# Benchtop shaking water bath

**Who and why**
Small biology and food laboratories incubate samples in warm water while keeping them moving. They need one heated water bath with a shaken rack, on an ordinary bench.

**Market**
- 300 a year; middle price class

**Vessels**
- At least 60 test tubes, 16.5 mm across and 100 mm long, immersed 45 mm or more with 10 L in the bath
- Conical flasks, 100 to 500 mL (64 to 105 mm across), in the same rack without changing parts
- 2 kg of filled vessels in all

**Shaking**
- 18 to 22 mm to and fro, 30 to 140 times a minute
- The bath must not creep along the bench

**Heating**
- Holds from 10 °C above room temperature up to 70 °C
- Brings 10 L from 20 to 70 °C within 45 minutes
- Even within 0.5 °C across the rack at 37 °C

**Handling and cleaning**
- Rack lifts out without tools, with 60 N or less when loaded, and goes back without careful aiming, either way round
- Everything over the bath floor can be removed by hand for wiping; water and 70% ethanol only
- Empties where it stands, through a line reaching 250 mm beyond the cabinet
- A place to park a glass thermometer with an 8 mm stem

**Place and supply**
- At most 350 mm wide, 550 mm deep and 500 mm high, without the cord
- At most 25 kg empty
- Earthed 100 V, 15 A socket, 50 or 60 Hz

**Safety**
- Low water or overheating must stop the heating even if the temperature control fails
- Leaks and steam must not reach live parts
- To pass IEC 61010-1

Processes and suppliers are open.

---

## What the brief adds up to

**Heat.** Warming 10 L by 50 °C takes 10 × 4.19 × 50 = 2,095 kJ. In 45 minutes that is 776 W before any loss. An 800 W heater would need 44 minutes with no losses at all. The socket gives 1,500 W, and motor, pump and electronics need about 100 W. I choose 1,200 W: 29 minutes plus losses, and about 13 A in total.

**Shaking.** I size for 160 strokes a minute and a loaded rack of 50 N, half of it vessels. With a 10.4 mm crank and a 36 mm link, peak acceleration is 0.0104 × 16.8² × (1 + 10.4/36) = 3.8 m/s². Inertia is 5.1 kg × 3.8 = 19 N. Sliding friction at an assumed 0.2 adds 10 N, so the drive must give about 30 N, plus water drag.

## Where the shaker can stay dry

| Choice | Taken | Rejected, and why |
|---|---|---|
| Motor's place | In a hood over the rear of the tank | Behind the tank: with the same tank, an 80 mm motor in the 12 mm left there takes the depth from 484 to 552 mm, over the limit before any clearance. Under the tank: every leak lands on it, and the drive must climb more than 220 mm to the rim |
| Rack support | Slides on the deck beside the tank | Rails on the tank floor: more to clean, and hidden when the rack goes in |
| Vessel grip | Two levels of crossed springs | Pierced plates: one pierced for 16.5 mm tubes takes no flask |
| Coupling | Pin and open funnel | Latch: fingers must work it over hot water |

No shaft passes a wet wall. The price is the rear 76 mm of the tank, which the hood covers; heater and sensors go there.

## From tube spacing to tank

Springs 3.6 mm across at 20 mm pitch leave 16.4 mm, so they touch a 16.5 mm tube lightly. Ten one way and nine the other give 9 × 8 = 72 cells in a rack 200 × 186 mm. The long springs can also be hooked at half pitch for thinner vessels.

The tank is 224 × 328 × 200 mm inside. Across half its width lie 100 mm of rack, a 1.5 mm wall, a 6 mm fork, 0.5 mm of air, a 3 mm push bar and 1 mm to the tank wall. At its rear position the rack is 25 mm from the hood.

Ten litres stand 136 mm deep, 64 mm below the deck. The rack floor, 116 mm below the deck, puts 52 mm of a 100 mm tube under water. Two other screw positions suit shorter and longer vessels.

## Twenty millimetres at the rack

A speed-controlled gearmotor turns the crank at 12 to 185 rpm. The link drives a crosshead on two 8 mm rods. An arm goes down through the hood's floor to a push bar, which runs along the tank wall to the rack's middle. The crank needs 30 N × 10.4 mm = 0.31 N m; the gearmotor is rated at 1.2 N m.

The slider moves 20.8 mm. The fork's slot takes 0.2 mm. The glides have 0.2 mm a side, so the rack can turn by 0.4/186 each way; at the pin, 104 mm off centre, that takes 2 × 104 × 0.4/186 = 0.45 mm. About 20.1 mm remains in the middle.

Driving one side tries to turn the rack. The 186 mm glides resist this with 30 × 104/186 = 17 N at each end. At the same friction of 0.2 that takes 2 × 0.2 × 104/186 = 0.22 of the push, and the rack would jam only at 1. The crank then needs 0.31/0.78 = 0.4 N m, a third of the rating.

The funnel is 112 mm wide at its mouth, against a possible misplacement of 42 mm. There is a fork on each side, so the rack works either way round. The slot ends 2 mm above the pin's seat, which leaves the weight on the glides.

Two knurled screws hold the push bar to the arm, so it comes off by hand and slides out forward. Their 5 mm shoulders have 0.05 mm of play in the arm's holes. The screws are 18 mm apart and the pin is 177 mm ahead of them, so it can sit 177 × 0.05/18 = 0.5 mm high or low. This counts on tightening to centre the screws in the bar's threads: with the threads' own play, up to 0.23 mm, it would be 177 × 0.28/18 = 2.8 mm, too much for the slot. So the forks' slots must be cut at least 1 mm higher before release, and the pin's height needs a test. Plain M4 screws in 4.5 mm holes would allow 4.9 mm, more than the 2 mm of slot above the pin.

A shutter travels with the arm and overlaps its slot by 2 mm at both ends of travel. A fan blows room air into the hood to cool the motor and hold steam back.

## Heat, stirring and two ways to stop

A sheathed heater lies behind a slotted guard at the rear. A magnet-drive pump, which needs no shaft seal, draws from the floor and returns through a sideways jet. A four-wire Pt100 feeds the controller, which pulses a solid-state relay.

A float switch and a separate dial thermostat lie in series with the coil of a second relay, which cuts heater and pump. On its lower stop the float's underside is 82 mm above the tank floor; the heater's top is at 46.5 mm.

The relays, the 5 V supply and the speed controller sit ahead of the tank on a 3 mm aluminium bulkhead, which screens them from it and cools the solid-state relay. Leaks leave through slots in the base. A gutter covers the breaker and cord entry.

The drain hose lies in a loop under the tank and pulls out 300 mm. Its plug's 16 mm head can't pass the 14 mm bushing, so the plugged end can't be lost inside.

## Making 300 a year

This volume favours cut and folded sheet and turned or milled parts over moulds.

| Pieces | Material | Process and what it asks |
|---|---|---|
| Base (2 mm), side panels, console, cheeks, rear panel, drip shield, drain pocket (1 mm) | steel DC01 | Laser, fold (cheeks and rear panel stay flat), powder coat; bends one thickness inside |
| Drive bracket (3 mm) | steel DC01 | Laser, fold, zinc |
| Deck, hood, rack sides | stainless steel 304 | Laser, fold, polish |
| Tank and its two sides | stainless steel 304, 1 mm | Laser, fold, TIG weld; an open U lets the brake reach |
| Grid frames, rack floor, guard, arm, push bar | stainless steel 304 | Laser, folded where needed; ream the arm's two lower holes |
| Thermometer clip | stainless steel 304, 0.5 mm | Laser, fold |
| Bulkhead | aluminium 5052-H32 | Laser, anodise |
| Link | mild steel S235 | Laser, then ream the bearing seats |
| Crosshead | aluminium 6061-T6 | Saw, drill, ream; constant section |
| Crank; link pins | free-cutting steel 11SMnPb30; stainless steel 303 | Turn |
| Hose stub, jet, drive pin, clip boss | stainless steel 304 | Turn |
| Drain plug; knob | acetal; ABS | Turn |
| Forks, glides | acetal | Mill; lead-ins at standard cutter angles |
| Shutter | acetal | Cut from 2 mm sheet |
| Grid springs; handles | stainless steel 304 | Coil wire; bend 5 mm rod |
| Lagging | felt | Cut with a steel-rule die |
| Overlay and backing | polyester film | Laser-cut |
| Controller board | FR4 | Etch, place, solder |

Bought: gearmotor, pump, heater, sensors, thermostat, fan, relays, supply, speed controller, breaker, switches, displays, bearings, bushes, hoses and fasteners.

## Assembly with the joints in view

1. Weld and coat the cabinet; fit the feet.
2. Weld tank to deck; fit heater, guard and lagging. Plumb the pump on the bench and test for leaks.
3. Lower the tank in; bolt down pump and hose anchor; fit the drain pocket.
4. Fit the bulkhead with its units.
5. Build the hood with sensors and drive, screw it down and close it.
6. Fit console and rear panel, each tucked behind the deck's lip. Both come off with the tank in place.
7. Weld the rack, hook in the springs, fit floor, glides, handles and forks, set the glides to the deck with a feeler, and lower it in.
8. Test earth and insulation, fill, calibrate, and trip each protection.

## Verdict on the brief

| Target | Verdict |
|---|---|
| 60 tubes, 45 mm immersed | Met: 72, 52 mm |
| Flasks in the same rack | To be tested; no part is changed, but the floor is moved to its lowest position with four screws |
| 2 kg of vessels | Met: sized for 25 N |
| Stroke 18 to 22 mm | Met at low speed: about 20.1 mm in the middle, 19.7 mm at the far side. At high speed the rack can overrun through the play, up to about 21.9 mm there, plus the play of bushes and screws; to be tested, and if it passes 22 mm the crank's throw must come down to 10 mm, which leaves 18.9 mm at the far side |
| 30 to 140 a minute | Met by motor range; water drag to be tested |
| No creeping | To be tested: 19 N from the rack against 285 N of filled weight needs a grip of only 0.07, but sloshing water adds to it |
| 10 °C above room to 70 °C | To be tested; sized for 5 °C above room to 80 °C |
| 45-minute warm-up | To be tested: 29 minutes before losses |
| Even within 0.5 °C | To be tested |
| Rack lifts out with 60 N, no tools | Met: 50 N |
| Goes back without careful aiming, either way round | Met along the stroke, where it may be 42 mm off, and for either way round; the sideways lead-ins are to be tested |
| Removable for wiping | Missed in part: the rack, the guard and the push bar come out, the last two by knurled nuts and screws that turn by hand; heater, jet, sensors, the guard's two studs and the arm that carries the push bar stay and are wiped in place. Before release the push bar's screws must be tested for staying tight under shaking and for bringing the pin back to its height each time, and the buyer must say whether the other five may stay: jet and studs are welded in, the arm is bolted on inside the hood, and taking out heater or sensors means opening seals or wiring |
| Cleaning with water and 70% ethanol | Stainless steel, nickel, acetal, silicone, EPDM and polypropylene in the bath stand both; paint and ABS knob are to be tested with ethanol |
| Drain reach 250 mm | Met: about 284 mm, since the hose draws out 300 mm from 16 mm inside the cabinet's side |
| 8 mm thermometer | Met: a 7.5 mm gap springs open |
| 350 × 550 × 500 mm | Met without the splash cover: 298 × 484 × 450 mm over dial, rack and cord gland; the cover must keep within the same limits |
| 25 kg empty | Met: about 19 kg, which leaves 6 kg for the splash cover |
| 100 V, 15 A, 50 or 60 Hz | Met for 100 V and 15 A: 13 A. The speed knob has a scale for each frequency; the makers must still confirm motor and pump for both |
| Independent cut-off; leaks and steam | Provided for; to be tested |
| IEC 61010-1 | Missed until the open tank has its splash cover; then to be tested |
| Middle price | Not costed; parts and labour must be priced before release |

The trade-offs I accept:
- There is no counterweight, so the bench feels the shaking.
- The bath loses heat by evaporation, most of all with its splash cover off.
- The push bar runs 1 mm from the tank wall, so it must be fitted straight, after each wiping too. Whether its two screws ensure this is still to be tried; if it rubs, the arm needs a wider seat for it.
- The glides need setting by hand.
- On the highest floor position a 75 mm tube is only 20 mm deep with 10 L in the tank.

The water's own wave, about 86 a minute in a tank 328 mm long and filled 136 mm deep, lies within the speed range; splashing needs a trial at every speed. Water at up to 80 °C can scald, so before release the open part of the tank must get a lift-off splash cover, wide and high enough for the moving rack with its tallest flasks, which stays on for that trial. Its seat has still to be worked out: the rack's channels slide on both sides of the deck and overhang it, 295 mm wide in all, so the cover must bridge them, come off before the rack and lead its drips back into the tank. The model doesn't yet have this cover.

design.py (build123d, millimetres) builds the pieces and their assembly, and ends with product, the parts list, where each made piece names the folder of its shop programs. Its other words: bodies: what moves as one, the first standing still; joins: how the copies of a body hold; joints: a tree, each at 0 in the pose drawn; stops: copies that meet at the end of a range; loops: pins that close a linkage; followers: pushed along until they touch; springs: their two ends; cables: drawn only; order: each copy with the way it comes from, and how far; show: about six seconds of the product at work; along: threaded on before the wire is fixed; carries: the load of its use; yearly: how many are made in a year; spec: the ratings, loads, sizes and flows of such a product; fills: oil, gas, sand, potting or vacuum in a vessel, not drawn. Part 1 of 3:

FILE: design.py
"""Benchtop shaking water bath: a 14.7 L tank with a 1.2 kW heater, and a spring rack that is shaken 20 mm."""
from math import cos, radians, sin, tan
from types import SimpleNamespace

from build123d import *


T, HEAVY, BASE_T, PLATE = 1, 1.5, 2, 3  # sheet gauges
CLEAR, CLINCH = 4.5, 5.4  # holes for an M4 screw and for its self-clinching nut

# Cabinet: y = 0 is the face of the skirt
WIDTH, DEPTH, HEIGHT, FOOT_H, DECK_Z = 280, 400, 450, 20, 338
HALF, WALL_H, BASE_Z = WIDTH / 2, DECK_Z - T - FOOT_H, FOOT_H + BASE_T
SEAM_Y, SEAM_GAP, NOSE, NOSE_H, CREASE_H = 45, 0.3, 59, 245, 112
LIP, LIP_X = 8, HALF + 1.5  # the deck's edges, folded down over the cabinet
SIDE_L, SIDE_Y = DEPTH - T - SEAM_Y, (DEPTH - T + SEAM_Y) / 2
FLANGE, BASE_RIM, BASE_FRONT, POST_X, POST_HEIGHTS = 17, 20, 1.5, 131, (125, 275)
POSTS = [(x, z) for x in (-POST_X, POST_X) for z in POST_HEIGHTS]
FEET = [(x, y) for x in (-96, 96) for y in (36, 364)]
VENT_Y, VENT_H, VENT_PITCH = 7, 269, 15
HATCH_Y, HATCH_H, HATCH = 15.5, 54, (21, 62)
SILL_SCREWS, SILL_H = (-45, 85), 13
BREAKER_X, BREAKER_H, BREAKER_PITCH, BREAKER_SWING, GLAND_X, GLAND_H = 20, 65, 52, 40, -35, 45
SHIELD_W, SHIELD_L, SHIELD_H = 100, 65, 103
POCKET_X, POCKET_YS, POCKET_H, POCKET_HOLE, POCKET_SCREWS = 108, (6, 33), 100, 19, [(50, 25), (66, 25)]
CONSOLE_SCREWS, CONSOLE_FLANGE, TUCK = [(x, 13) for x in (-120, 0, 120)], 19, LIP + 1
CHEEK_EARTH, REAR_EARTH, WEEP_YS = (22, 100), (-75, 45), (64, 296)

# Deck and tank
TANK_W, TANK_L, TANK_H, TANK_R, TANK_Y = 224, 328, 200, 2, 214
TANK_Z, LAGGING, LAGGING_H, LAGGING_R = DECK_Z - TANK_H, 8, 170, 3
SUCTION, JET, JET_H, JET_BORED, JET_TOP, JET_MOUTH = (-70, 340), (40, 120), 10, 14, 18, 6.5
STUB_D, STUB_L, STUB_BORE, HOSE_BORE, HOSE_D, HOSE_R, HOSE_LAP = 10, 24, 7.5, 9, 13, 30, 18
BARB_D, BARB_TIP, BARB_CONE, BARB_L = 1.2 * HOSE_BORE, 9.2, 5, 6
HEATER_X, HEATER_YS, HEATER_H, HEATER_L = 85, (322, 358), 42, 170
GUARD_Y, GUARD_H, GUARD_STUDS = 300, 145, [(-60, 288), (60, 288)]  # it lifts off its studs under the push bar
GROMMETS, TANK_EARTH, STUD_FLANGE = [(-105, 389), (-87, 389)], (50, 300), 0.8
SLOT_W, SLOT_L, SLOT_PITCH, SLOT_ROW, SLOTS = 3, 28, 10, 34, 21

# Hood: measured from the foot of its front face
HOOD_Y, HOOD_W, HOOD_D, HOOD_H, HOOD_SEAM = 302, 248, 98, HEIGHT - DECK_Z, 24
HOOD_X, HOOD_SCREW_X, HOOD_SCREW_YS = HOOD_W / 2 - 1, 132, (9, 85)
COVER_SCREWS, COVER_SCREW_H = (-50, 50), 10.5
DIAL_Y, DIAL_H, DIAL_SCREWS, CLIP_Y, CLIP_H = 59, 62, (-14, 14), 22, 45
PROBE, FLOAT, BULB, HOOD_EARTH = (-92, 14), (-36, 16), (12, 32), (-70, 14)
FAN, FAN_W, FAN_T, FAN_PITCH, HOOD_PAD, HOOD_PAD_AT = (-98, 78), 40, 10, 32, (116, 48), (-18, 66)

# Drive, in the hood, at the rear end of its stroke
THROW = 10.4
LINK_L, LINK_T, LINK_X, BEARING_D = 36, 5, 77, 16
MOTOR_X, MOTOR_Y, SHAFT_H, SHAFT_OFFSET, MOTOR_HOLES = 44, 49, 52, 15, 66.5  # 80 mm gearhead flange, holes on 94
SHAFT_Y = MOTOR_Y + SHAFT_OFFSET
WRIST_Y = SHAFT_Y + THROW - LINK_L
CRANK_D, CRANK_L, COLLAR, COLLAR_D = 32, 14, 3, 8
SHAFT_D, PIN_D, PIN_SEAT, PIN_TIGHT = 10, 6, 12, 0.03
CRANK_X = LINK_X - COLLAR - CRANK_L
HEAD_W, HEAD_L, HEAD_H, HEAD_X = 20, 50, 50, LINK_X + LINK_T + COLLAR
ROD_D, ROD_L, ROD_GAP, ROD_X = 8, 80, 32, HEAD_X + HEAD_W / 2
ARM_X, ARM_Y, ARM_W, ARM_PITCH, LEG_W = HEAD_X + HEAD_W, MOTOR_Y + THROW, 36, 22, 18
BAR_H, BAR_W, BAR_SCREWS = -13, 20, (0, -18)
BAR_SHOULDER, BAR_SHOULDER_L, BAR_PLAY = 5, 2.8, 0.05  # the knurled screws' shoulders keep the push bar level, and end short of it so that the heads clamp
ARM_SLOT, SHUTTER_T, SHUTTER_LAP = LEG_W + 2 * THROW + 3, 2, 2
BRACKET_SCREWS = [(x, y) for x in (60, 78) for y in (20, 64)]

# Rack: measured from its middle, level with the deck
RACK_Y, RACK_W, RACK_L, RACK_H = 184, 200, 186, 175  # its channels stay a finger's 25 from the hood
GLIDE, GLIDE_LEG, GLIDE_W, GLIDE_H, GLIDE_X = 6, 4, 28, 22, LIP_X + 0.2
GLIDE_SET, GLIDE_FLARE, LEAD_IN = 0.4, 3.6, 30  # each glide is set to the deck with a feeler, within this much
RACK_TOP, SKIRT = GLIDE + HEAVY, 27
LEVELS, TRAY_RIM, TOE = (-36, -100), 12, (9, 12)
FLOOR_LEVELS, FLOOR_PITCH, FLOOR_HOLE = (-84, -116, -140), 150, -7  # for tubes of 75, of 100 to 115, and for longer ones and flasks
FLOOR_LEVEL = FLOOR_LEVELS[1]
PITCH, LONG_SPRINGS, CROSS_SPRINGS, SPRING_D, SPRING_WIRE = 20, 10, 9, 3.6, 0.6
LONG_L, CROSS_L = RACK_L - 12, RACK_W - 12
HANDLE_D, HANDLE_L, HANDLE_H, HANDLE_R, HANDLE_X = 5, 58, 23, 7.5, 126
DRIVE_PIN_D, DRIVE_PIN_L, WELD_CHAMFER = 10, 8.5, 1.5
FORK_T, FORK_W, FORK_TOP, FORK_DEPTH, FORK_SCREWS = 6, 124, 16, 57, [(-52, -40), (52, -40)]  # measured from the drive pin

# Control panel: measured across it and up its slope from the nose
OVERLAY, BACKING, FILM, PANEL_MID = (274, 78), 0.5, 0.2, 42
SKIN = BACKING + FILM
DISPLAYS = [((-9, 61), (40, 13)), ((-4.5, 48), (31, 9.5))]
LAMPS, KEYS, KEY_D, KEY_TRAVEL = [(-28.5, 51.5), (-28.5, 46)], [(-32 + 14.5 * i, 30) for i in range(4)], 12, 0.3
KNOB, KNOB_D, KNOB_H, KNOB_AT, KNOB_SCREW_H, POT_LUG = (63.5, 43), 24, 13, 184, 6, 10.5
SCALE_RADII, SCALE_ENDS = (16, 20, 24), (230, -50)
SCALE_TICKS = ((183, 172, 152, 128, 103, 72, 45, 14, -8), (184, 173, 157, 138, 115, 84, 41, 16, -26))  # 60 Hz, 50 Hz
ROCKER, ROCKER_HOLE, ROCKER_SWING = (110, 43), (17.2, 24.2), 24
BOARD, BOARD_AT, BOARD_T, STANDOFF = (106, 62), (-26, 45), 1.6, 8
STANDOFFS = [(-73, 20), (-73, 70), (22, 20), (22, 70), (-25, 20)]
SOCKETS = {"supply": (-68, 58), "ssr": (-68, 45), "coil": (-68, 32), "probe": (-55, 70), "loop": (-52, 20)}

# Clicks of rocker and breaker: a sprung plunger in the lever's stem rides over the crest of a contact blade; depths from the pivot, rate in N/mm
ROCKER_CLICK = SimpleNamespace(pivot=1, swing=ROCKER_SWING, width=13, trunnion=2, stem=5, mouth=13, crest=15, d=3, plunger=7, coil=2.8, wire=0.4, free=11.5, rate=1.6)
BREAKER_CLICK = SimpleNamespace(pivot=-3, swing=BREAKER_SWING, width=12, trunnion=4, stem=9, mouth=26, crest=28, d=6, plunger=14, coil=5.6, wire=0.7, free=24, rate=1.6)
BLADE_SLOPE, BLADE_T, TRUNNION_L, CLICK_PLAY, SIDE_PLAY = 12, 0.8, 1.5, 0.1, 0.4

# Bulkhead, ahead of the tank and above its floor, and the units on it: middle, size, number of terminals
BULKHEAD_HEIGHTS, BULKHEAD_EARTH, SPACER = (110, 305), (-20, 135), 8
UNITS = {"Terminal block": ((65, 140), (72, 22, 16), 6), "Safety relay": ((43, 202), (34, 36, 45), 4),
         "Solid-state relay": ((92, 202), (44, 45, 24), 4), "Power supply": ((-90, 202), (62, 51, 28), 4),
         "Speed pack": ((-15, 202), (70, 60, 40), 7)}

# Pump and hoses, on the base under the tank
PUMP, PUMP_H, PUMP_IN, PUMP_OUT, TEE_Y, TEE_ARM = (SUCTION[0], 185), 36, 45, 55, 274, 30
PUMP_BOLTS, EARTH_STUDS = [(PUMP[0] + x, PUMP[1] - 55) for x in (-33, 33)], [(-35, 345), (-15, 325)]
DRAIN_Y, LOOP_X, LOOP_Y = 17.5, 95, 82  # the drain hose lies in a loop, and draws out 300
ANCHOR, ANCHOR_H, ANCHOR_HOLE = (LOOP_X + 18, 140), 30, 7.1

ON_END = (Align.CENTER, Align.CENTER, Align.MIN)
HANGING = (Align.CENTER, Align.CENTER, Align.MAX)
PANEL = Plane((0, -NOSE, NOSE_H), x_dir=(1, 0, 0), z_dir=(0, -1, 1))
UP, DOWN, LEFT, RIGHT, FRONT, REAR = (0, 0, 1), (0, 0, -1), (-1, 0, 0), (1, 0, 0), (0, -1, 0), (0, 1, 0)


def fold(plane, points, t, start, end, radius=None):
    """Adds a bent strip: one face follows the points, the metal lies to their left, the bends are one thickness inside."""
    r, near = radius or t, [Vector(point) for point in points]
    lefts = [Vector(UP).cross(b - a).normalized() for a, b in zip(near, near[1:])]
    corners = list(zip(near, lefts[:1] + lefts, lefts + lefts[-1:]))
    far = [point + (before + after) * t / (1 + before.dot(after)) for point, before, after in corners]
    with BuildSketch(plane.offset(start)) as strip:
        Polygon(*near, *far[::-1], align=None)
        for (point, before, after), opposite in zip(corners[1:-1], far[1:]):
            outside, inside = (point, opposite) if before.cross(after).Z > 0 else (opposite, point)
            fillet(strip.vertices().sort_by_distance(inside)[0], r)
            fillet(strip.vertices().sort_by_distance(outside)[0], r + t)
    extrude(strip.sketch, amount=end - start)


def bore(plane, points, d, depth=PLATE):
    """Cuts round holes to that depth on both sides of the plane."""
    with Locations(plane), Locations(*points):
        Cylinder(d / 2, 2 * depth, mode=Mode.SUBTRACT)


def turned(*profile):
    """Adds a solid of revolution about z from its radii and heights."""
    with BuildSketch(Plane.XZ) as half:
        Polygon(*profile, align=None)
    revolve(half.sketch, Axis.Z)


def bent_rod(points, radius, d, inside=0):
    """Adds a rod or tube that follows the points."""
    with BuildLine() as path:
        FilletPolyline(points, radius=radius)
    with BuildSketch(Plane(points[0], z_dir=Vector(points[1]) - points[0])) as end:
        Circle(d / 2)
        if inside:
            Circle(inside / 2, mode=Mode.SUBTRACT)
    sweep(end.sketch, path.wire())


def polar(r, angle):
    return r * cos(radians(angle)), r * sin(radians(angle))


def row(count, pitch):
    return [(i - (count - 1) / 2) * pitch for i in range(count)]


def unit_screws(name):
    (x, y), (_, w, _), _ = UNITS[name]
    return [(x, y + side * (w / 2 + 6)) for side in (-1, 1)]


UNIT_SCREWS = [hole for name in UNITS for hole in unit_screws(name)]


# ---------------------------------------------------------------- cabinet
def make_base():
    x, rear = HALF - T, DEPTH - T
    with BuildPart() as base:  # its tongue reaches under the console and carries the front feet
        fold(Plane.XZ, [(-x, BASE_RIM), (-x, 0), (x, 0), (x, BASE_RIM)], BASE_T, -rear + 2 * BASE_T, -SEAM_Y - 2 * BASE_T)
        fold(Plane.YZ, [(SEAM_Y - T, 0), (rear, 0), (rear, BASE_RIM)], BASE_T, FLANGE + 1 - HALF, HALF - FLANGE - 1)
        fold(Plane.YZ, [(BASE_FRONT, BASE_RIM), (BASE_FRONT, 0), (SEAM_Y - T, 0)], BASE_T, 5 - x, x - 5)
        with BuildSketch(), Locations(*[(0, y) for y in WEEP_YS]), GridLocations(SLOT_PITCH, 0, 11, 1):
            SlotOverall(SLOT_L, SLOT_W, rotation=90)  # leaks run out here, and air comes in for the console
        extrude(amount=BASE_T, mode=Mode.SUBTRACT)
        bore(Plane.XY, FEET + PUMP_BOLTS + CONSOLE_SCREWS, CLINCH)
        bore(Plane.XY, POCKET_SCREWS, CLEAR)
        bore(Plane.XY, [ANCHOR], ANCHOR_HOLE)
        bore(Plane.XY, EARTH_STUDS, 4)
        bore(Plane.XZ.offset(-rear), [(x, SILL_H) for x in SILL_SCREWS], CLINCH)
    return base.part


def make_side_panel():
    y = SIDE_L / 2
    with BuildPart() as side:  # the same panel serves left and right
        fold(Plane.XY, [(-FLANGE, -y), (0, -y), (0, y), (-FLANGE, y)], T, 0, WALL_H - 2 * T)
        fold(Plane.XZ, [(0, 0), (0, WALL_H), (-FLANGE, WALL_H)], T, 2 * T - y, y - 2 * T)
        bore(Plane.XY.offset(WALL_H), [(HOOD_SCREW_X - HALF, s * (HOOD_Y + hole - SIDE_Y)) for hole in HOOD_SCREW_YS for s in (-1, 1)], CLINCH)
        bore(Plane.XZ, [(POST_X - HALF, z) for z in POST_HEIGHTS], CLINCH, SIDE_L)
    return side.part


CONSOLE_LINE = [(0, NOSE_H + NOSE), (-NOSE, NOSE_H), (0, CREASE_H)]


def control_holes(knob_d, rocker_play):
    """The holes of speed knob and rocker, which go through the console and its whole overlay."""
    with BuildSketch() as holes:
        with Locations(KNOB):
            Circle(knob_d / 2)
        with Locations(ROCKER):
            Rectangle(*[size + rocker_play for size in ROCKER_HOLE])
    return holes.sketch


def panel_windows():
    """The windows of displays, keys and lamps, which the overlay's film closes."""
    with BuildSketch() as windows:
        for centre, (w, h) in DISPLAYS:
            with Locations(centre):
                Rectangle(w + 0.7, h + 0.7)
        with Locations(*KEYS):
            Circle(KEY_D / 2 + 0.4)
        with Locations(*LAMPS):
            Circle(1.65)
    return windows.sketch


def make_console():
    top = WALL_H - 0.5
    with BuildPart() as console:  # tucks behind the deck's lip and is screwed to the base from below
        fold(Plane.YZ, [(14, top), (0, top), *CONSOLE_LINE, (0, -T), (CONSOLE_FLANGE, -T)], T, T - HALF, HALF - T)
        extrude(PANEL * (panel_windows() + control_holes(8.2, 0)), amount=-T, mode=Mode.SUBTRACT)
        bore(PANEL, STANDOFFS, 4.2)
        bore(PANEL, [(KNOB[0] - POT_LUG, KNOB[1])], 2.8)  # keeps the potentiometer from turning
        bore(Plane.XY, FEET[::2], 44)
        bore(Plane.XY, CONSOLE_SCREWS, CLEAR)
    return console.part


def make_cheek(hand):
    """One side of the console; hand is 1 for the right, -1 for the left."""
    top, rear = WALL_H - 2 * T, SEAM_Y - SEAM_GAP
    with BuildPart() as cheek:
        with BuildSketch(Plane.YZ):
            with BuildLine():
                edge = FilletPolyline([(0, top), *CONSOLE_LINE, (0, 0), (rear, 0)], radius=[T, 2 * T, T, T])
                Polyline(edge @ 1, (rear, top), edge @ 0)
            make_face()
        extrude(amount=-hand * T)
        with BuildSketch(Plane.YZ):
            with Locations(*[(VENT_Y, VENT_H - VENT_PITCH * i) for i in range(5)]):
                SlotOverall(30, SLOT_W, rotation=45)
            if hand > 0:
                with Locations((HATCH_Y, HATCH_H)):
                    RectangleRounded(*HATCH, 3)
            else:
                with Locations(CHEEK_EARTH):
                    Circle(2)
        extrude(amount=-hand * T, mode=Mode.SUBTRACT)
    return cheek.part


def make_rear_panel():
    with BuildPart() as panel:  # reaches up behind the deck's lip, so that spills run off outside
        with BuildSketch(Plane.XZ):
            Rectangle(WIDTH - 2 * T, WALL_H - 2 * T, align=(Align.CENTER, Align.MIN))
            with Locations((BREAKER_X, BREAKER_H)):
                Rectangle(22, 30, mode=Mode.SUBTRACT)
            with Locations((0, 215)), GridLocations(SLOT_PITCH, SLOT_ROW, SLOTS, 1):
                SlotOverall(SLOT_L, SLOT_W, rotation=90, mode=Mode.SUBTRACT)
        extrude(amount=T)
        bore(Plane.XZ, REAR_SCREWS + [(BREAKER_X, BREAKER_H + z) for z in row(2, BREAKER_PITCH)], CLEAR)
        bore(Plane.XZ, [(GLAND_X, GLAND_H)], 16.3)
        bore(Plane.XZ, [REAR_EARTH], 4)
    return panel.part


REAR_SCREWS = POSTS + [(x, SILL_H) for x in SILL_SCREWS]


def make_drip_shield():
    with BuildPart() as shield:  # a gutter over the breaker and the cord's entry, which sheds to the sides
        fold(Plane.YZ, [(-SHIELD_L, 10), (-SHIELD_L, 0), (0, 0), (0, 12)], T, -SHIELD_W / 2, SHIELD_W / 2)
    return shield.part


def make_bulkhead():
    low, high = BULKHEAD_HEIGHTS
    with BuildPart() as bulkhead:  # parts the electrics from the tank, and is the heat sink of the solid-state relay
        with BuildSketch(), Locations((0, (low + high) / 2)):
            RectangleRounded(WIDTH - 4 * T, high - low, 3)
        extrude(amount=-PLATE)
        bore(Plane.XY, POSTS, CLEAR)
        bore(Plane.XY, UNIT_SCREWS, CLINCH)
        bore(Plane.XY, [BULKHEAD_EARTH], 4)
    return bulkhead.part


def make_drain_pocket():
    front, rear = POCKET_YS
    with BuildPart() as pocket:  # holds the drain hose behind the tall opening and keeps fingers out
        fold(Plane.XZ, [(POCKET_SCREWS[0][0] - 7, 0), (POCKET_X, 0), (POCKET_X, POCKET_H), (HALF - 2 * T, POCKET_H)], T, 2 * T - rear, -front)
        fold(Plane.XY, [(HALF - 2 * T, rear), (POCKET_X - T, rear), (POCKET_X - T, front)], T, 3 * T, POCKET_H - 2 * T)
        bore(Plane.XY, POCKET_SCREWS, CLINCH)
        bore(Plane.YZ.offset(POCKET_X), [(DRAIN_Y, PUMP_H)], POCKET_HOLE)
    return pocket.part


# ---------------------------------------------------------------- deck and tank
def make_deck():
    front, rear = HALF - LIP_X, DEPTH + LIP_X - HALF
    with BuildPart() as deck:
        fold(Plane.XZ, [(LIP_X, -LIP), (LIP_X, 0), (-LIP_X, 0), (-LIP_X, -LIP)], T, 2 * T - rear, -front - 2 * T)
        fold(Plane.YZ, [(rear, -LIP), (rear, 0), (front, 0), (front, -LIP)], T, 2 * T - LIP_X, LIP_X - 2 * T)
        with BuildSketch(), Locations((0, TANK_Y)):
            RectangleRounded(TANK_W, TANK_L, 2)
        extrude(amount=-T, mode=Mode.SUBTRACT)
        bore(Plane.XY, [(x, HOOD_Y + y) for x, y in HOOD_SCREWS], CLEAR)
        bore(Plane.XY, GROMMETS, 12)
    return deck.part


HOOD_SCREWS = [(x, y) for x in (HOOD_SCREW_X, -HOOD_SCREW_X) for y in HOOD_SCREW_YS]


def make_tank():
    front, rear = (TANK_Y + y for y in row(2, TANK_L + 2 * T))
    with BuildPart() as tank:
        fold(Plane.YZ, [(front, TANK_H - T), (front, -T), (rear, -T), (rear, TANK_H - T)], T, -TANK_W / 2, TANK_W / 2, TANK_R)
        bore(Plane.XY, [SUCTION, JET], STUB_D + 0.1)
        bore(Plane.XY, [(HEATER_X, y) for y in HEATER_YS], 14.4)
    return tank.part


def make_tank_side():
    with BuildPart() as side:
        with BuildSketch(Plane.YZ) as plate:
            Rectangle(TANK_L + 2 * T, TANK_H, align=(Align.CENTER, Align.MIN))
            fillet(plate.vertices().group_by(Axis.Y)[0], TANK_R + T)
        extrude(amount=T)
    return side.part


def make_stub(top=0, bored_to=0):
    """A barbed hose tail that hangs from z = 0."""
    r, crest, inside, tip = STUB_D / 2, BARB_D / 2, STUB_BORE / 2, -STUB_L
    with BuildPart() as stub:
        turned((0, tip), (BARB_TIP / 2, tip), (crest, tip + BARB_CONE), (crest, tip + BARB_L), (r, tip + BARB_L), (r, top), (0, top))
        with Locations((0, 0, tip)):
            Cylinder(inside, STUB_L + bored_to, align=ON_END, mode=Mode.SUBTRACT)
    return stub.part


def make_jet():
    with BuildPart() as jet:  # blows across the tank's floor
        add(make_stub(JET_TOP, JET_BORED))
        bore(Plane.YZ.offset(-STUB_D / 2), [(0, JET_H)], JET_MOUTH, STUB_D / 2)
    return jet.part


def make_guard():
    x, wing = TANK_W / 2 - 2, TANK_Y + TANK_L / 2 - GUARD_Y - 0.5
    with BuildPart() as guard:  # keeps vessels and hands off the heater
        fold(Plane.YZ, [(-22, 0), (0, 0), (0, GUARD_H)], HEAVY, 2 * HEAVY - x, x - 2 * HEAVY)
        fold(Plane.XY, [(-x, wing), (-x, -HEAVY), (x, -HEAVY), (x, wing)], HEAVY, 2 * HEAVY, GUARD_H)  # braced on the rear wall
        with BuildSketch(Plane.XZ), Locations((0, GUARD_H / 2 + 2)), GridLocations(SLOT_PITCH, SLOT_ROW, SLOTS, 4):
            SlotOverall(SLOT_L, SLOT_W, rotation=90)
        extrude(amount=HEAVY, mode=Mode.SUBTRACT)
        bore(Plane.XY, [(x, y - GUARD_Y) for x, y in GUARD_STUDS], 6.3)
    return guard.part


def make_lagging(length, height=LAGGING_H):
    with BuildPart() as pad:
        with BuildSketch():
            RectangleRounded(length, height, LAGGING_R)
        extrude(amount=LAGGING)
    return pad.part


PLUG_TIP, PLUG_NECK, PLUG_STEM, PLUG_GRIP, PLUG_D, PLUG_WAIST = HOSE_BORE - 1, (HOSE_BORE, 8), 14, 13, 16, (3, 9)


def make_plug():
    r, neck, crest, head, (low, high) = PLUG_NECK[0] / 2, -PLUG_NECK[1], BARB_D / 2, PLUG_D / 2, PLUG_WAIST
    with BuildPart() as plug:  # its barb holds ten times the pull that draws the hose out, and its head stops at the pocket's bushing
        turned((0, -PLUG_STEM), (PLUG_TIP / 2, -PLUG_STEM), (crest, BARB_CONE - PLUG_STEM), (crest, neck), (r, neck), (r, 0), (head, 0), (head, low),
               (r, low), (r, high), (head, high), (head, PLUG_GRIP - 1), (head - 1, PLUG_GRIP), (0, PLUG_GRIP))
    return plug.part


# ---------------------------------------------------------------- hood
def make_hood_body():
    x, bend, rear = HOOD_X - T, 2 * HEAVY, HOOD_D - T
    with BuildPart() as body:
        fold(Plane.YZ, [(HOOD_SEAM, HOOD_H), (0, HOOD_H), (0, bend)], HEAVY, -HOOD_W / 2, HOOD_W / 2)
        fold(Plane.YZ, [(0, 2 * bend), (0, 0), (rear - bend, 0)], HEAVY, bend - x, x - bend)
        fold(Plane.XZ, [(-x, 16), (-x, 0), (x, 0), (x, 16)], HEAVY, bend - rear, -2 * bend)
        fold(Plane.YZ, [(rear - 2 * bend, 0), (rear, 0), (rear, 18)], HEAVY, -70, x - 2 * bend)
        with BuildSketch():  # passages for the cables and the drive arm
            with Locations(((GROMMETS[0][0] + GROMMETS[1][0]) / 2, rear - bend)):
                RectangleRounded(36, 32, 3)
            with Locations((ARM_X + PLATE / 2, ARM_Y - THROW)):
                RectangleRounded(PLATE + 2, ARM_SLOT, 1)
        extrude(amount=HEAVY, mode=Mode.SUBTRACT)
        bore(Plane.XY, BRACKET_SCREWS, CLEAR)
        bore(Plane.XY, [PROBE, FLOAT, BULB], 8.3)
        bore(Plane.XY, [HOOD_EARTH], 4)
        bore(Plane.XZ.offset(-rear), [(x, COVER_SCREW_H) for x in COVER_SCREWS], CLINCH)
    return body.part


def make_hood_side(hand):
    top, front, rear = HOOD_H - HEAVY - T - 0.5, HEAVY + 2 * T, HOOD_D - 2 * T
    with BuildPart() as side:
        fold(Plane.XZ, [(-hand * T, top), (-hand * T, 0), (hand * (HALF - HOOD_X), 0)][::hand], T, -rear, -front)
        fillet(side.edges().filter_by(Axis.Z).group_by(Axis.X)[-1 if hand > 0 else 0], 4)
        fold(Plane.XY, [(-hand * 10, HEAVY), (0, HEAVY), (0, rear)][::hand], T, 5, top - 3)
        bore(Plane.XY, [(hand * (HOOD_SCREW_X - HOOD_X), y) for y in HOOD_SCREW_YS], CLEAR)
        if hand < 0:
            bore(Plane.YZ, [(DIAL_Y, DIAL_H)], 8)
            bore(Plane.YZ, [(DIAL_Y, DIAL_H + z) for z in DIAL_SCREWS] + [(CLIP_Y, CLIP_H)], CLEAR)
    return side.part


def make_hood_cover():
    top = HOOD_H - HEAVY
    with BuildPart() as cover:
        fold(Plane.YZ, [(HOOD_D, 1), (HOOD_D, top), (HOOD_SEAM - 6, top)], T, -HOOD_W / 2, HOOD_W / 2)
        fold(Plane.YZ, [(HOOD_SEAM, top), (HOOD_SEAM - 9, top), (HOOD_SEAM - 9, top - 14)], T, 3 - HOOD_X, HOOD_X - 3)  # stiffens the top
        with BuildSketch(Plane.XY.offset(top)), Locations((0, 60)), GridLocations(SLOT_PITCH, SLOT_ROW, SLOTS, 2):
            SlotOverall(SLOT_L, SLOT_W, rotation=90)
        extrude(amount=-T, mode=Mode.SUBTRACT)
        with BuildSketch(Plane.XZ.offset(-HOOD_D)), Locations(FAN), GridLocations(4.5, 0, 8, 1):
            SlotOverall(24, SLOT_W, rotation=90)  # the fan blows in here: it cools the motor and keeps steam out
        extrude(amount=T, mode=Mode.SUBTRACT)
        bore(Plane.XZ.offset(-HOOD_D), [(x, COVER_SCREW_H) for x in COVER_SCREWS] + FAN_SCREWS, CLEAR)
    return cover.part


FAN_SCREWS = [(FAN[0] + x, FAN[1] + z) for x in row(2, FAN_PITCH) for z in row(2, FAN_PITCH)]


CLIP_T, BOSS_D, BOSS_TOP, BOSS_H = 0.5, 19, 10, 4.5


def make_clip():
    with BuildPart() as clip:
        fold(Plane.XY, [(-13, 7), (-13, 0), (-4, -12), (0, -12), (0, 7)], CLIP_T, -5.5, 5.5, 1)
        bore(Plane.YZ, [(0, 0)], CLEAR, T)
    return clip.part


def make_clip_boss():
    with BuildPart() as boss:
        turned((2, 0), (BOSS_D / 2, 0), (BOSS_D / 2, 1), (BOSS_TOP / 2, BOSS_H), (2, BOSS_H))
    return boss.part


# ---------------------------------------------------------------- drive
MOTOR_SCREWS = [(MOTOR_Y + y, SHAFT_H + z) for y in row(2, MOTOR_HOLES) for z in row(2, MOTOR_HOLES)]
ROD_HEIGHTS = [SHAFT_H + z for z in row(2, ROD_GAP)]


def make_drive_bracket():
    front, rear, top = MOTOR_Y - ROD_L / 2 - PLATE, MOTOR_Y + ROD_L / 2 + PLATE, ROD_HEIGHTS[1] + 8
    with BuildPart() as bracket:
        fold(Plane.XZ, [(MOTOR_X, SHAFT_H + 40), (MOTOR_X, HEAVY), (ROD_X - 11, HEAVY)], PLATE, -MOTOR_Y - 42, 42 - MOTOR_Y)
        with Locations((ROD_X - 7, MOTOR_Y, HEAVY)):
            Box(8, ROD_L - 4 * PLATE, PLATE, align=ON_END)
        fold(Plane.YZ, [(front, top), (front, HEAVY), (rear, HEAVY), (rear, top)], PLATE, ROD_X - 7, ROD_X + 7)
        bore(Plane.YZ.offset(MOTOR_X), [(SHAFT_Y, SHAFT_H)], 34.5)
        bore(Plane.YZ.offset(MOTOR_X), MOTOR_SCREWS, 5.5)
        bore(Plane.XZ, [(ROD_X, z) for z in ROD_HEIGHTS], CLEAR, HOOD_D)
        bore(Plane.XY.offset(HEAVY), BRACKET_SCREWS, CLINCH)
    return bracket.part


def make_crank():
    with BuildPart() as crank:
        Cylinder(CRANK_D / 2, CRANK_L, align=ON_END)
        chamfer(crank.edges().filter_by(GeomType.CIRCLE), 0.5)
        Hole(SHAFT_D / 2)
        bore(Plane.XY, [(THROW, 0)], PIN_D, CRANK_L)
        bore(Plane.YZ.offset(-CRANK_D / 2), [(0, CRANK_L / 2)], 5, CRANK_D / 2)  # M5 set screw onto the shaft's flat
    return crank.part


JOURNAL_D, JOURNAL_L, GROOVE_D, GROOVE_W = 5.005, LINK_T + 2, 4, 0.8  # k5 seat of a 625 bearing, groove of a DIN 6799 clip


def make_link_pin():
    """Crank pin and wrist pin: a bearing's journal above z = 0, a collar and a shank to press in below."""
    r, groove, shank, end = JOURNAL_D / 2, GROOVE_D / 2, (PIN_D + PIN_TIGHT) / 2, -COLLAR - PIN_SEAT
    with BuildPart() as pin:
        turned((0, end), (shank - 0.5, end), (shank, end + 0.8), (shank, -COLLAR), (COLLAR_D / 2, -COLLAR), (COLLAR_D / 2, 0), (r, 0), (r, LINK_T),
               (groove, LINK_T), (groove, LINK_T + GROOVE_W), (r, LINK_T + GROOVE_W), (r, JOURNAL_L - 0.3), (r - 0.3, JOURNAL_L), (0, JOURNAL_L))
    return pin.part


LINK_SEAT = BEARING_D - 0.015  # M7 seat: a 625 bearing is pressed in, with retaining compound


def make_link():
    with BuildPart() as link:
        with BuildSketch():
            SlotCenterToCenter(LINK_L, BEARING_D + 9)
        extrude(amount=LINK_T)
        bore(Plane.XY, [(x, 0) for x in row(2, LINK_L)], LINK_SEAT, LINK_T)
    return link.part


HEAD_BORE, BUSH_L = 10, 10  # seats of ISO 3547 bushes 8 x 10 x 10
HEAD_WRIST, WRIST_SEAT, HEAD_TAP = 7, PIN_D + 0.01, 9
HEAD_Y = WRIST_Y - HEAD_WRIST
HEAD_BOLTS = [ARM_Y - HEAD_Y + y for y in row(2, ARM_PITCH)]


def make_crosshead():
    with BuildPart() as head:
        Box(HEAD_W, HEAD_L, HEAD_H, align=(Align.CENTER, Align.MIN, Align.CENTER))
        bore(Plane.XZ, [(0, z) for z in row(2, ROD_GAP)], HEAD_BORE, HEAD_L)
        bore(Plane.YZ, [(HEAD_WRIST, 0)], WRIST_SEAT, HEAD_W)
        bore(Plane.YZ.offset(HEAD_W / 2), [(y, 0) for y in HEAD_BOLTS], 4, HEAD_TAP)
        bore(Plane.YZ.offset(HEAD_W / 2), [(y, 0) for y in HEAD_BOLTS], 3.3, HEAD_TAP + 3)
    return head.part


def make_drive_arm():
    shoulder, top = HEAVY + SHUTTER_T + 0.3, SHAFT_H + 8
    with BuildPart() as arm:  # its leg passes through the shutter, which its shoulders keep down
        with BuildSketch():
            with Locations((0, shoulder)):
                RectangleRounded(ARM_W, top - shoulder, 3, align=(Align.CENTER, Align.MIN))
            with Locations((0, BAR_H + BAR_SCREWS[1] - 7)):
                RectangleRounded(LEG_W, top, 3, align=(Align.CENTER, Align.MIN))
        extrude(amount=PLATE)
        bore(Plane.XY, [(y, SHAFT_H) for y in row(2, ARM_PITCH)], CLEAR)
        bore(Plane.XY, [(0, BAR_H + z) for z in BAR_SCREWS], BAR_SHOULDER + BAR_PLAY)
    return arm.part


def make_shutter():
    with BuildPart() as shutter:  # rides on the hood's floor and keeps the arm's slot shut against steam all through the stroke
        with BuildSketch():
            with Locations((-2.5, 0)):
                RectangleRounded(12, ARM_SLOT + 2 * (THROW + SHUTTER_LAP), 1, align=(Align.MIN, Align.CENTER))
            with Locations((PLATE / 2, 0)):
                Rectangle(PLATE + 0.3, LEG_W + 0.3, mode=Mode.SUBTRACT)
        extrude(amount=SHUTTER_T)
    return shutter.part


BAR_REACH = HOOD_Y + ARM_Y - RACK_Y


def make_push_bar():
    with BuildPart() as bar:  # runs along the tank's wall to the middle of the rack
        with BuildSketch() as outline:
            SlotCenterPoint((-BAR_REACH / 2, 0), (0, 0), BAR_W)
            SlotCenterPoint((0, BAR_SCREWS[1] / 2), (0, 0), BAR_W)
            fillet(outline.vertices().sort_by_distance((-BAR_W / 2, -BAR_W / 2))[0], 5)
        extrude(amount=PLATE)
        bore(Plane.XY, [(0, z) for z in BAR_SCREWS], 4)
        bore(Plane.XY, [(-BAR_REACH, 0)], DRIVE_PIN_D + 0.1)
    return bar.part


def make_drive_pin():
    with BuildPart() as pin:
        Cylinder(DRIVE_PIN_D / 2, DRIVE_PIN_L, align=ON_END)
        chamfer(pin.edges().sort_by(Axis.Z)[0], WELD_CHAMFER)  # filled by the weld, which is dressed flush
    return pin.part


# ---------------------------------------------------------------- rack
def make_rack_side():
    skirt, x, bottom = GLIDE_X + GLIDE_LEG + GLIDE_SET + HEAVY, RACK_W / 2, RACK_TOP - RACK_H + T
    toe = [(x, bottom + TOE[1]), (x - TOE[0], bottom)]  # leads the rack into the tank and past the drive pin
    with BuildPart() as side:
        fold(Plane.XZ, [(skirt, RACK_TOP - SKIRT), (skirt, RACK_TOP), (x, RACK_TOP), *toe], HEAVY, -RACK_L / 2, RACK_L / 2)
        fillet(side.edges().filter_by(GeomType.LINE).group_by(SortBy.LENGTH)[0], 3)
        bore(Plane.XY.offset(RACK_TOP), [(HANDLE_X, y) for y in row(2, HANDLE_L)], 3 + 2 * GLIDE_SET)
        bore(Plane.YZ.offset(x), [(y, z + FLOOR_HOLE) for y in row(2, FLOOR_PITCH) for z in FLOOR_LEVELS], 3.4)
        bore(Plane.YZ.offset(x), [(y, BAR_H + z) for y, z in FORK_SCREWS], 3)  # M3
    return side.part


def tray():
    """Adds the plate with four rims that the grid frames and the rack's floor start from."""
    x, y = RACK_W / 2, RACK_L / 2
    fold(Plane.XZ, [(x, -TRAY_RIM), (x, 0), (-x, 0), (-x, -TRAY_RIM)], T, 2 * T - y, y - 2 * T)
    fold(Plane.YZ, [(y, -TRAY_RIM), (y, 0), (-y, 0), (-y, -TRAY_RIM)], T, 2 * T - x, x - 2 * T)


LONG_XS, CROSS_YS = row(LONG_SPRINGS, PITCH), row(CROSS_SPRINGS, PITCH)


def make_grid_frame():
    with BuildPart() as frame:
        tray()
        with BuildSketch():
            RectangleRounded(CROSS_L - 7, LONG_L - 7, 1)
        extrude(amount=-T, mode=Mode.SUBTRACT)
        bore(Plane.XY, [(x, y) for x in row(2 * LONG_SPRINGS - 1, PITCH / 2) for y in row(2, LONG_L)], 2)
        bore(Plane.XY, [(x, y) for x in row(2, CROSS_L) for y in CROSS_YS], 2)
    return frame.part


def make_rack_floor():
    with BuildPart() as floor:  # pierced under the crossings, so that each tube stands on metal
        tray()
        bore(Plane.XY, [(x, y) for x in LONG_XS for y in CROSS_YS], 9)
        bore(Plane.YZ, [(y, FLOOR_HOLE) for y in row(2, FLOOR_PITCH)], 4.2, RACK_W)
    return floor.part


def make_spring(length):
    with BuildPart() as spring:  # its end hooks sit in holes of the frame and are not drawn
        Cylinder(SPRING_D / 2, length, align=ON_END)
        Hole(SPRING_D / 2 - SPRING_WIRE)
    return spring.part


HANDLE_TAP = 7


def make_handle():
    y = HANDLE_L / 2
    with BuildPart() as handle:
        bent_rod([(0, -y, 0), (0, -y, HANDLE_H), (0, y, HANDLE_H), (0, y, 0)], HANDLE_R, HANDLE_D)
        bore(Plane.XY, [(0, -y), (0, y)], 3, HANDLE_TAP)
        bore(Plane.XY, [(0, -y), (0, y)], 2.5, HANDLE_TAP + 2)
    return handle.part


GLIDE_HOLE, GLIDE_POCKET, GLIDE_SEAT = 5.05, 8, 3  # for a steel sleeve that takes the handle screw's load, and for the head
SLOPE = tan(radians(LEAD_IN))


def make_glide():
    tip, heel = GLIDE - GLIDE_H, GLIDE_LEG - GLIDE_W
    with BuildPart() as glide:  # slides on the deck's rim and is guided by its edge; the flared leg centres the rack
        with BuildSketch(Plane.XZ):
            Polygon((0, 0), (0, tip + GLIDE_FLARE / SLOPE), (GLIDE_FLARE, tip), (GLIDE_LEG, tip), (GLIDE_LEG, GLIDE - HEAVY), (GLIDE_LEG - HEAVY, GLIDE),
                    (heel, GLIDE), (heel, 0), align=None)
        extrude(amount=RACK_L / 2, both=True)
        with Locations(*[Pos(HANDLE_X - GLIDE_X, y) * Rot(X=180) for y in row(2, HANDLE_L)]):
            CounterBoreHole(GLIDE_HOLE / 2, GLIDE_POCKET / 2, GLIDE_SEAT)
    return glide.part


FORK_GAP, FORK_ROOM, FORK_JAW, FORK_TIP = DRIVE_PIN_D / 2 + 0.1, 2, 6, 1  # half the slot; its straight length above and below the pin
FORK_MOUTH, FORK_POCKET, FORK_SEAT = FORK_GAP + FORK_DEPTH - FORK_JAW, 6, 2.2


def make_fork():
    with BuildPart() as fork:  # its funnel finds the drive pin wherever the rack is set down; one on each side, so either way round
        with BuildSketch():
            with Locations((0, FORK_TOP)):
                Rectangle(FORK_W, FORK_TOP + FORK_DEPTH, align=(Align.CENTER, Align.MAX))
            with Locations((0, FORK_ROOM)):
                Circle(FORK_GAP, mode=Mode.SUBTRACT)
            Polygon((FORK_GAP, FORK_ROOM), (-FORK_GAP, FORK_ROOM), (-FORK_GAP, -FORK_JAW), (-FORK_MOUTH, -FORK_DEPTH), (FORK_MOUTH, -FORK_DEPTH),
                    (FORK_GAP, -FORK_JAW), align=None, mode=Mode.SUBTRACT)
        extrude(amount=FORK_T)
        with BuildSketch(Plane.YZ):  # the tips are bevelled to pass the push bar and the tank's edge
            Polygon((-FORK_DEPTH, FORK_TIP), ((FORK_T - FORK_TIP) / SLOPE - FORK_DEPTH, FORK_T), (-FORK_DEPTH, FORK_T), align=None)
        extrude(amount=FORK_W, both=True, mode=Mode.SUBTRACT)
        with Locations(*[(x, y, FORK_T) for x, y in FORK_SCREWS]):
            CounterBoreHole(1.7, FORK_POCKET / 2, FORK_SEAT)
    return fork.part


# ---------------------------------------------------------------- control panel
def laminate(t):
    """Adds one layer of the overlay."""
    with BuildSketch() as layer:
        with Locations((0, PANEL_MID)):
            RectangleRounded(*OVERLAY, 1)
        add(control_holes(18, 1.2), mode=Mode.SUBTRACT)
    extrude(layer.sketch, amount=t)


def make_overlay():
    with BuildPart() as overlay:  # clear and unbroken over displays, lamps and keys, which are pressed through it
        laminate(FILM)
    return overlay.part


def make_backing():
    with BuildPart() as backing:  # the dark adhesive layer under the overlay
        laminate(BACKING)
        extrude(panel_windows(), amount=BACKING, mode=Mode.SUBTRACT)
        with BuildSketch(Plane.XY.offset(BACKING)), Locations(KNOB):  # the two speed scales
            for r in SCALE_RADII:
                SlotArc(CenterArc((0, 0), r, SCALE_ENDS[1], SCALE_ENDS[0] - SCALE_ENDS[1], mode=Mode.PRIVATE), 0.4)
            for inner, outer, ticks in zip(SCALE_RADII, SCALE_RADII[1:], SCALE_TICKS):
                with Locations(*[Rot(Z=angle) * Pos((inner + outer) / 2, 0) for angle in ticks + SCALE_ENDS]):
                    Rectangle(outer - inner, 0.5)
        extrude(amount=-0.3, mode=Mode.SUBTRACT)
    return backing.part


def make_board():
    with BuildPart() as board:
        with BuildSketch(), Locations(BOARD_AT):
            Rectangle(*BOARD)
        extrude(amount=BOARD_T)
        bore(Plane.XY, STANDOFFS, 3.2)
    return board.part


KNOB_BORE, KNOB_RECESS, KNOB_EDGE, KNOB_DOT, KNOB_SCREW_AT = (6, 10), (15, 3.5), 2.5, 8, -50


def make_knob():
    with BuildPart() as knob:
        Cylinder(KNOB_D / 2, KNOB_H, align=ON_END)
        fillet(knob.edges().sort_by(Axis.Z)[-1], KNOB_EDGE)
        bore(Plane.XY, [(0, 0)], *KNOB_BORE)
        bore(Plane.XY, [(0, 0)], *KNOB_RECESS)
        bore(Plane.XY.offset(KNOB_H), [(KNOB_DOT, 0)], 1.5, 0.6)
        bore(Plane((*polar(KNOB_D / 2, KNOB_SCREW_AT), KNOB_SCREW_H), z_dir=polar(1, KNOB_SCREW_AT)), [(0, 0)], 3, KNOB_D / 2)
    return knob.part


# ---------------------------------------------------------------- bought parts
def make_screw(d, length):
    """A pan head screw."""
    r, h = {3: (2.8, 2.4), 4: (4, 3.1), 4.2: (4, 3.5), 5: (4.75, 3.7)}[d]
    with BuildPart() as screw:
        turned((0, -length), (d / 2, -length), (d / 2, 0), (r, 0), (r, h), (0, h))
        fillet(screw.edges().sort_by(Axis.Z)[-1], h / 2)
        with Locations((0, 0, h)), PolarLocations(0, 2, angular_range=180):
            Box(r, d / 5, h, mode=Mode.SUBTRACT)
    return screw.part


def make_button_screw(length):
    """ISO 7380 M3."""
    with BuildPart() as screw:
        turned((0, -length), (1.5, -length), (1.5, 0), (2.85, 0), (2.85, 0.4), (1.4, 1.65), (0, 1.65))
    return screw.part


def make_nut(d, flats, h):
    with BuildPart() as nut:
        with BuildSketch():
            RegularPolygon(flats / 2, 6, major_radius=False)
            Circle(d / 2, mode=Mode.SUBTRACT)
        extrude(amount=h)
    return nut.part


def make_hexagon_head(shank, flats, h):
    with BuildPart() as part:
        with BuildSketch():
            RegularPolygon(flats / 2, 6, major_radius=False)
        extrude(amount=h)
        add(shank)
    return part.part


def make_round(inside, bottom, *steps):
    """A round part from its bore, its lowest height, and the diameter and upper height of each step."""
    heights = [bottom] + [z for _, z in steps]
    outline = [(d / 2, z) for (d, high), low in zip(steps, heights) for z in (low, high)]
    with BuildPart() as part:
        turned((inside / 2, bottom), *outline, (inside / 2, heights[-1]))
    return part.part


def make_e_clip():
    with BuildPart() as clip:
        Cylinder(4.5, 0.7, align=ON_END)
        Hole(2)
        Box(5, 3.3, 2, align=(Align.MIN, Align.CENTER, Align.CENTER), mode=Mode.SUBTRACT)
    return clip.part


def make_foot():
    with BuildPart() as foot:
        turned((2.2, 0), (20, 0), (18, -FOOT_H), (7, -FOOT_H), (7, -8), (2.2, -8))
        fillet(foot.edges().group_by(Axis.Z)[0].sort_by(SortBy.LENGTH)[-1], 3)
    return foot.part


def make_gearmotor():
    with BuildPart() as motor:
        with BuildSketch():
            RectangleRounded(80, 80, 6)
        extrude(amount=-40)
        Cylinder(39.5, 117, align=HANGING)
        Cylinder(25, 127, align=HANGING)  # tachometer
        with Locations((SHAFT_OFFSET, 0)):
            Cylinder(17, 7, align=ON_END)
        bore(Plane.XY, [(SHAFT_OFFSET, 0)], 10.1, 15)
        bore(Plane.XY, [(y - MOTOR_Y, z - SHAFT_H) for y, z in MOTOR_SCREWS], 5, 12)
    return motor.part


def make_shaft(d, bottom, top, flat, flat_from):
    """A shaft with a flat toward -x."""
    with BuildPart() as shaft:
        with Locations((0, 0, bottom)):
            Cylinder(d / 2, top - bottom, align=ON_END)
        with Locations((-flat, 0, flat_from)):
            Box(d, d, top, align=(Align.MAX, Align.CENTER, Align.MIN), mode=Mode.SUBTRACT)
    return shaft.part


def add_tails(*tails):
    """Adds barbed tails from the origin, each by its way and the reach of its tip, and bores them through."""
    for way, reach in tails:
        add(at(Vector(way) * (reach - STUB_L), -Vector(way)) * make_stub(reach - STUB_L))
    for way, reach in tails:
        add(at((0, 0, 0), way) * make_round(0, 0, (STUB_BORE, reach)), mode=Mode.SUBTRACT)

def make_pump():
    with BuildPart() as pump:  # its origin lies in the middle of the volute
        with Locations(Plane.XZ):
            Cylinder(31, 24)
            Cylinder(26, 92, align=ON_END)
        with Locations((0, PUMP_BOLTS[0][1] - PUMP[1], -PUMP_H)):
            Box(80, 40, PLATE, align=ON_END)
            Box(30, 40, 14, align=ON_END)
        add_tails((REAR, PUMP_IN), (RIGHT, PUMP_OUT))
        with Locations(Plane.XZ):
            Cylinder(22, 14, mode=Mode.SUBTRACT)
        bore(Plane.XY.offset(-PUMP_H), [(x - PUMP[0], y - PUMP[1]) for x, y in PUMP_BOLTS], CLEAR)
    return pump.part


def make_tee():
    with BuildPart() as tee:
        Box(12, 12, 12)
        add_tails((FRONT, TEE_ARM), (REAR, TEE_ARM), (RIGHT, TEE_ARM))
    return tee.part


def make_hose(*points):
    with BuildPart() as hose:
        if len(points) > 2:
            bent_rod(points, HOSE_R, HOSE_D, HOSE_BORE)
        else:
            run = Vector(points[1]) - points[0]
            add(at(points[0], run) * make_round(HOSE_BORE, 0, (HOSE_D, run.length)))
    return hose.part


def make_p_clip():
    reach, r = ANCHOR[0] - LOOP_X, BASE_T + PUMP_H - ANCHOR_H
    with BuildPart() as clip:
        with BuildSketch(Plane.XZ):
            Circle(r)
            with Locations((0, -r)):
                Rectangle(reach + 6, 2, align=(Align.MIN, Align.MIN))
            Circle(HOSE_D / 2 - 0.4, mode=Mode.SUBTRACT)
        extrude(amount=5, both=True)
        bore(Plane.XY.offset(-r), [(reach, 0)], CLEAR)
    return clip.part


def make_hose_clamp():
    with BuildPart() as clamp:
        Cylinder(HOSE_D / 2 + 0.6, 8)
        with Locations((HOSE_D / 2 + 2, 2), (HOSE_D / 2 + 2, -2)):
            Box(6, 0.8, 4)
        Hole(HOSE_D / 2 - 0.2)
    return clamp.part


SEAL_GROOVE, TAG_T, TAG_L, HEATER_PIN = (16.6, 22, 1.5), 0.8, 22, 30  # the groove squeezes an O-ring 17 x 2 by a quarter


def make_heater():
    (front, rear), (inside, outside, depth) = HEATER_YS, SEAL_GROOVE
    with BuildPart() as heater:  # each flange seats metal to metal on the tank's floor
        bent_rod([(0, front, 0), (0, front, HEATER_H), (-HEATER_L, front, HEATER_H), (-HEATER_L, rear, HEATER_H), (0, rear, HEATER_H), (0, rear, 0)], 16, 9)
        with Locations((0, front), (0, rear)):
            add(make_round(0, -HEATER_PIN, (4, -24), (9, -16), (14, 0), (26, 5)))
            add(make_round(inside, 0, (outside, depth)), mode=Mode.SUBTRACT)
    return heater.part


def make_earth_tag():
    with BuildPart() as tag:
        Cylinder(12, TAG_T, align=ON_END)
        Box(TAG_L, 6.3, TAG_T, align=(Align.MAX, Align.CENTER, Align.MIN))
        Hole(7.2)
    return tag.part


def make_boot():
    with BuildPart() as boot:
        turned((4.3, -16.5), (4.3, -24), (2.5, -27), (2.5, -33), (1.5, -35), (1.5, -40), (3, -40), (6, -25), (6, -16.5))
    return boot.part


def make_fan():
    with BuildPart() as fan:
        with BuildSketch():
            RectangleRounded(FAN_W, FAN_W, 3)
            Circle(FAN_W / 2 - 1, mode=Mode.SUBTRACT)
            Circle(10)
            with PolarLocations(14.5, 7):
                Rectangle(10, 0.8)
            with GridLocations(FAN_PITCH, FAN_PITCH, 2, 2):
                Circle(1.7, mode=Mode.SUBTRACT)
        extrude(amount=FAN_T)
    return fan.part


FLOAT_Z, FLOAT_TRAVEL = -118, 8


def make_unit(name):
    """A boxed electrical unit with two mounting ears and a row of terminals on top."""
    _, (length, w, h), count = UNITS[name]
    with BuildPart() as unit:
        Box(length, w, h, align=ON_END)
        Box(16, w + 24, PLATE, align=ON_END)
        with Locations(*[(x, 0, h) for x in row(count, length / count)]):
            Box(5, 8, 4, align=ON_END)
        bore(Plane.XY, [(0, y) for y in row(2, w + 12)], CLEAR)
    return unit.part


def plunger_stroke(click):
    """How far the plunger goes in between either end of the swing and the crest."""
    r = click.d / 2
    return (click.crest * cos(radians(BLADE_SLOPE)) - r) / cos(radians(BLADE_SLOPE + click.swing / 2)) + r - click.crest


def spring_length(click):
    return click.crest + plunger_stroke(click) - click.plunger


def well_neck(click):
    return click.stem / 2 / cos(radians(click.swing / 2))


def ridge(click, below=0):
    """The line of the blade's face, from flank to flank of the well."""
    flank, slope = tan(radians(click.swing / 2)), tan(radians(BLADE_SLOPE))
    y = (well_neck(click) + click.crest * flank) / (1 - flank * slope)
    return [(side * y, -click.crest - below - abs(side) * y * slope) for side in (-1, 0, 1)]


def add_stem(click):
    """Adds a lever's trunnions, and its stem, bored up to the pivot for spring and plunger."""
    Cylinder(click.trunnion / 2, click.width + 2 * TRUNNION_L, rotation=(0, 90, 0))
    Box(click.stem, click.stem, click.mouth, align=HANGING)
    Cylinder((click.d + CLICK_PLAY) / 2, click.mouth, align=HANGING, mode=Mode.SUBTRACT)


def cut_well(click):
    """Cuts the trunnions' seats, and a well whose flanks stop the stem and whose floor carries the blade."""
    middle, (left, _, right) = Plane.YZ.shift_origin((0, 0, click.pivot)), ridge(click)
    with BuildSketch(middle) as well:
        Polygon(left, *ridge(click, BLADE_T), right, (well_neck(click), 0), (-well_neck(click), 0), align=None)
    extrude(well.sketch, amount=(click.width + SIDE_PLAY) / 2, both=True, mode=Mode.SUBTRACT)
    bore(middle, [(0, 0)], click.trunnion + CLICK_PLAY, click.width / 2 + TRUNNION_L + CLICK_PLAY)


def make_blade(click):
    with BuildPart() as blade:
        with BuildSketch(Plane.YZ):
            Polygon(*ridge(click, BLADE_T), *ridge(click)[::-1], align=None)
        extrude(amount=(click.width + SIDE_PLAY) / 2, both=True)
    return blade.part


def make_plunger(click):
    r = click.d / 2
    with BuildPart() as plunger:
        Cylinder(r, click.plunger - r, align=HANGING)
        with Locations((0, 0, r - click.plunger)):
            Sphere(r)
    return plunger.part


def make_click_spring(click):
    return make_round(click.coil - 2 * click.wire, 0, (click.coil, spring_length(click)))


def make_breaker():
    with BuildPart() as breaker:
        Box(34, 70, 45, align=HANGING)
        Box(21, 29, 3, align=ON_END)
        Box(BREAKER_CLICK.width + SIDE_PLAY, 20, 22, mode=Mode.SUBTRACT)
        cut_well(BREAKER_CLICK)
        bore(Plane.XY, [(0, y) for y in row(2, BREAKER_PITCH)], 4, 9)
    return breaker.part


def make_breaker_lever():
    with BuildPart() as lever:
        Cylinder(5, BREAKER_CLICK.width, rotation=(0, 90, 0))
        Box(BREAKER_CLICK.width, 4, 20, align=ON_END)
        add_stem(BREAKER_CLICK)
    return lever.part


def make_thermostat():
    with BuildPart() as body:
        Box(36, 42, 24, align=HANGING)
        bore(Plane.XY, [(0, 0)], 6.1, 10)
        bore(Plane.XY, [(0, y) for y in DIAL_SCREWS], 4, 8)
    return body.part
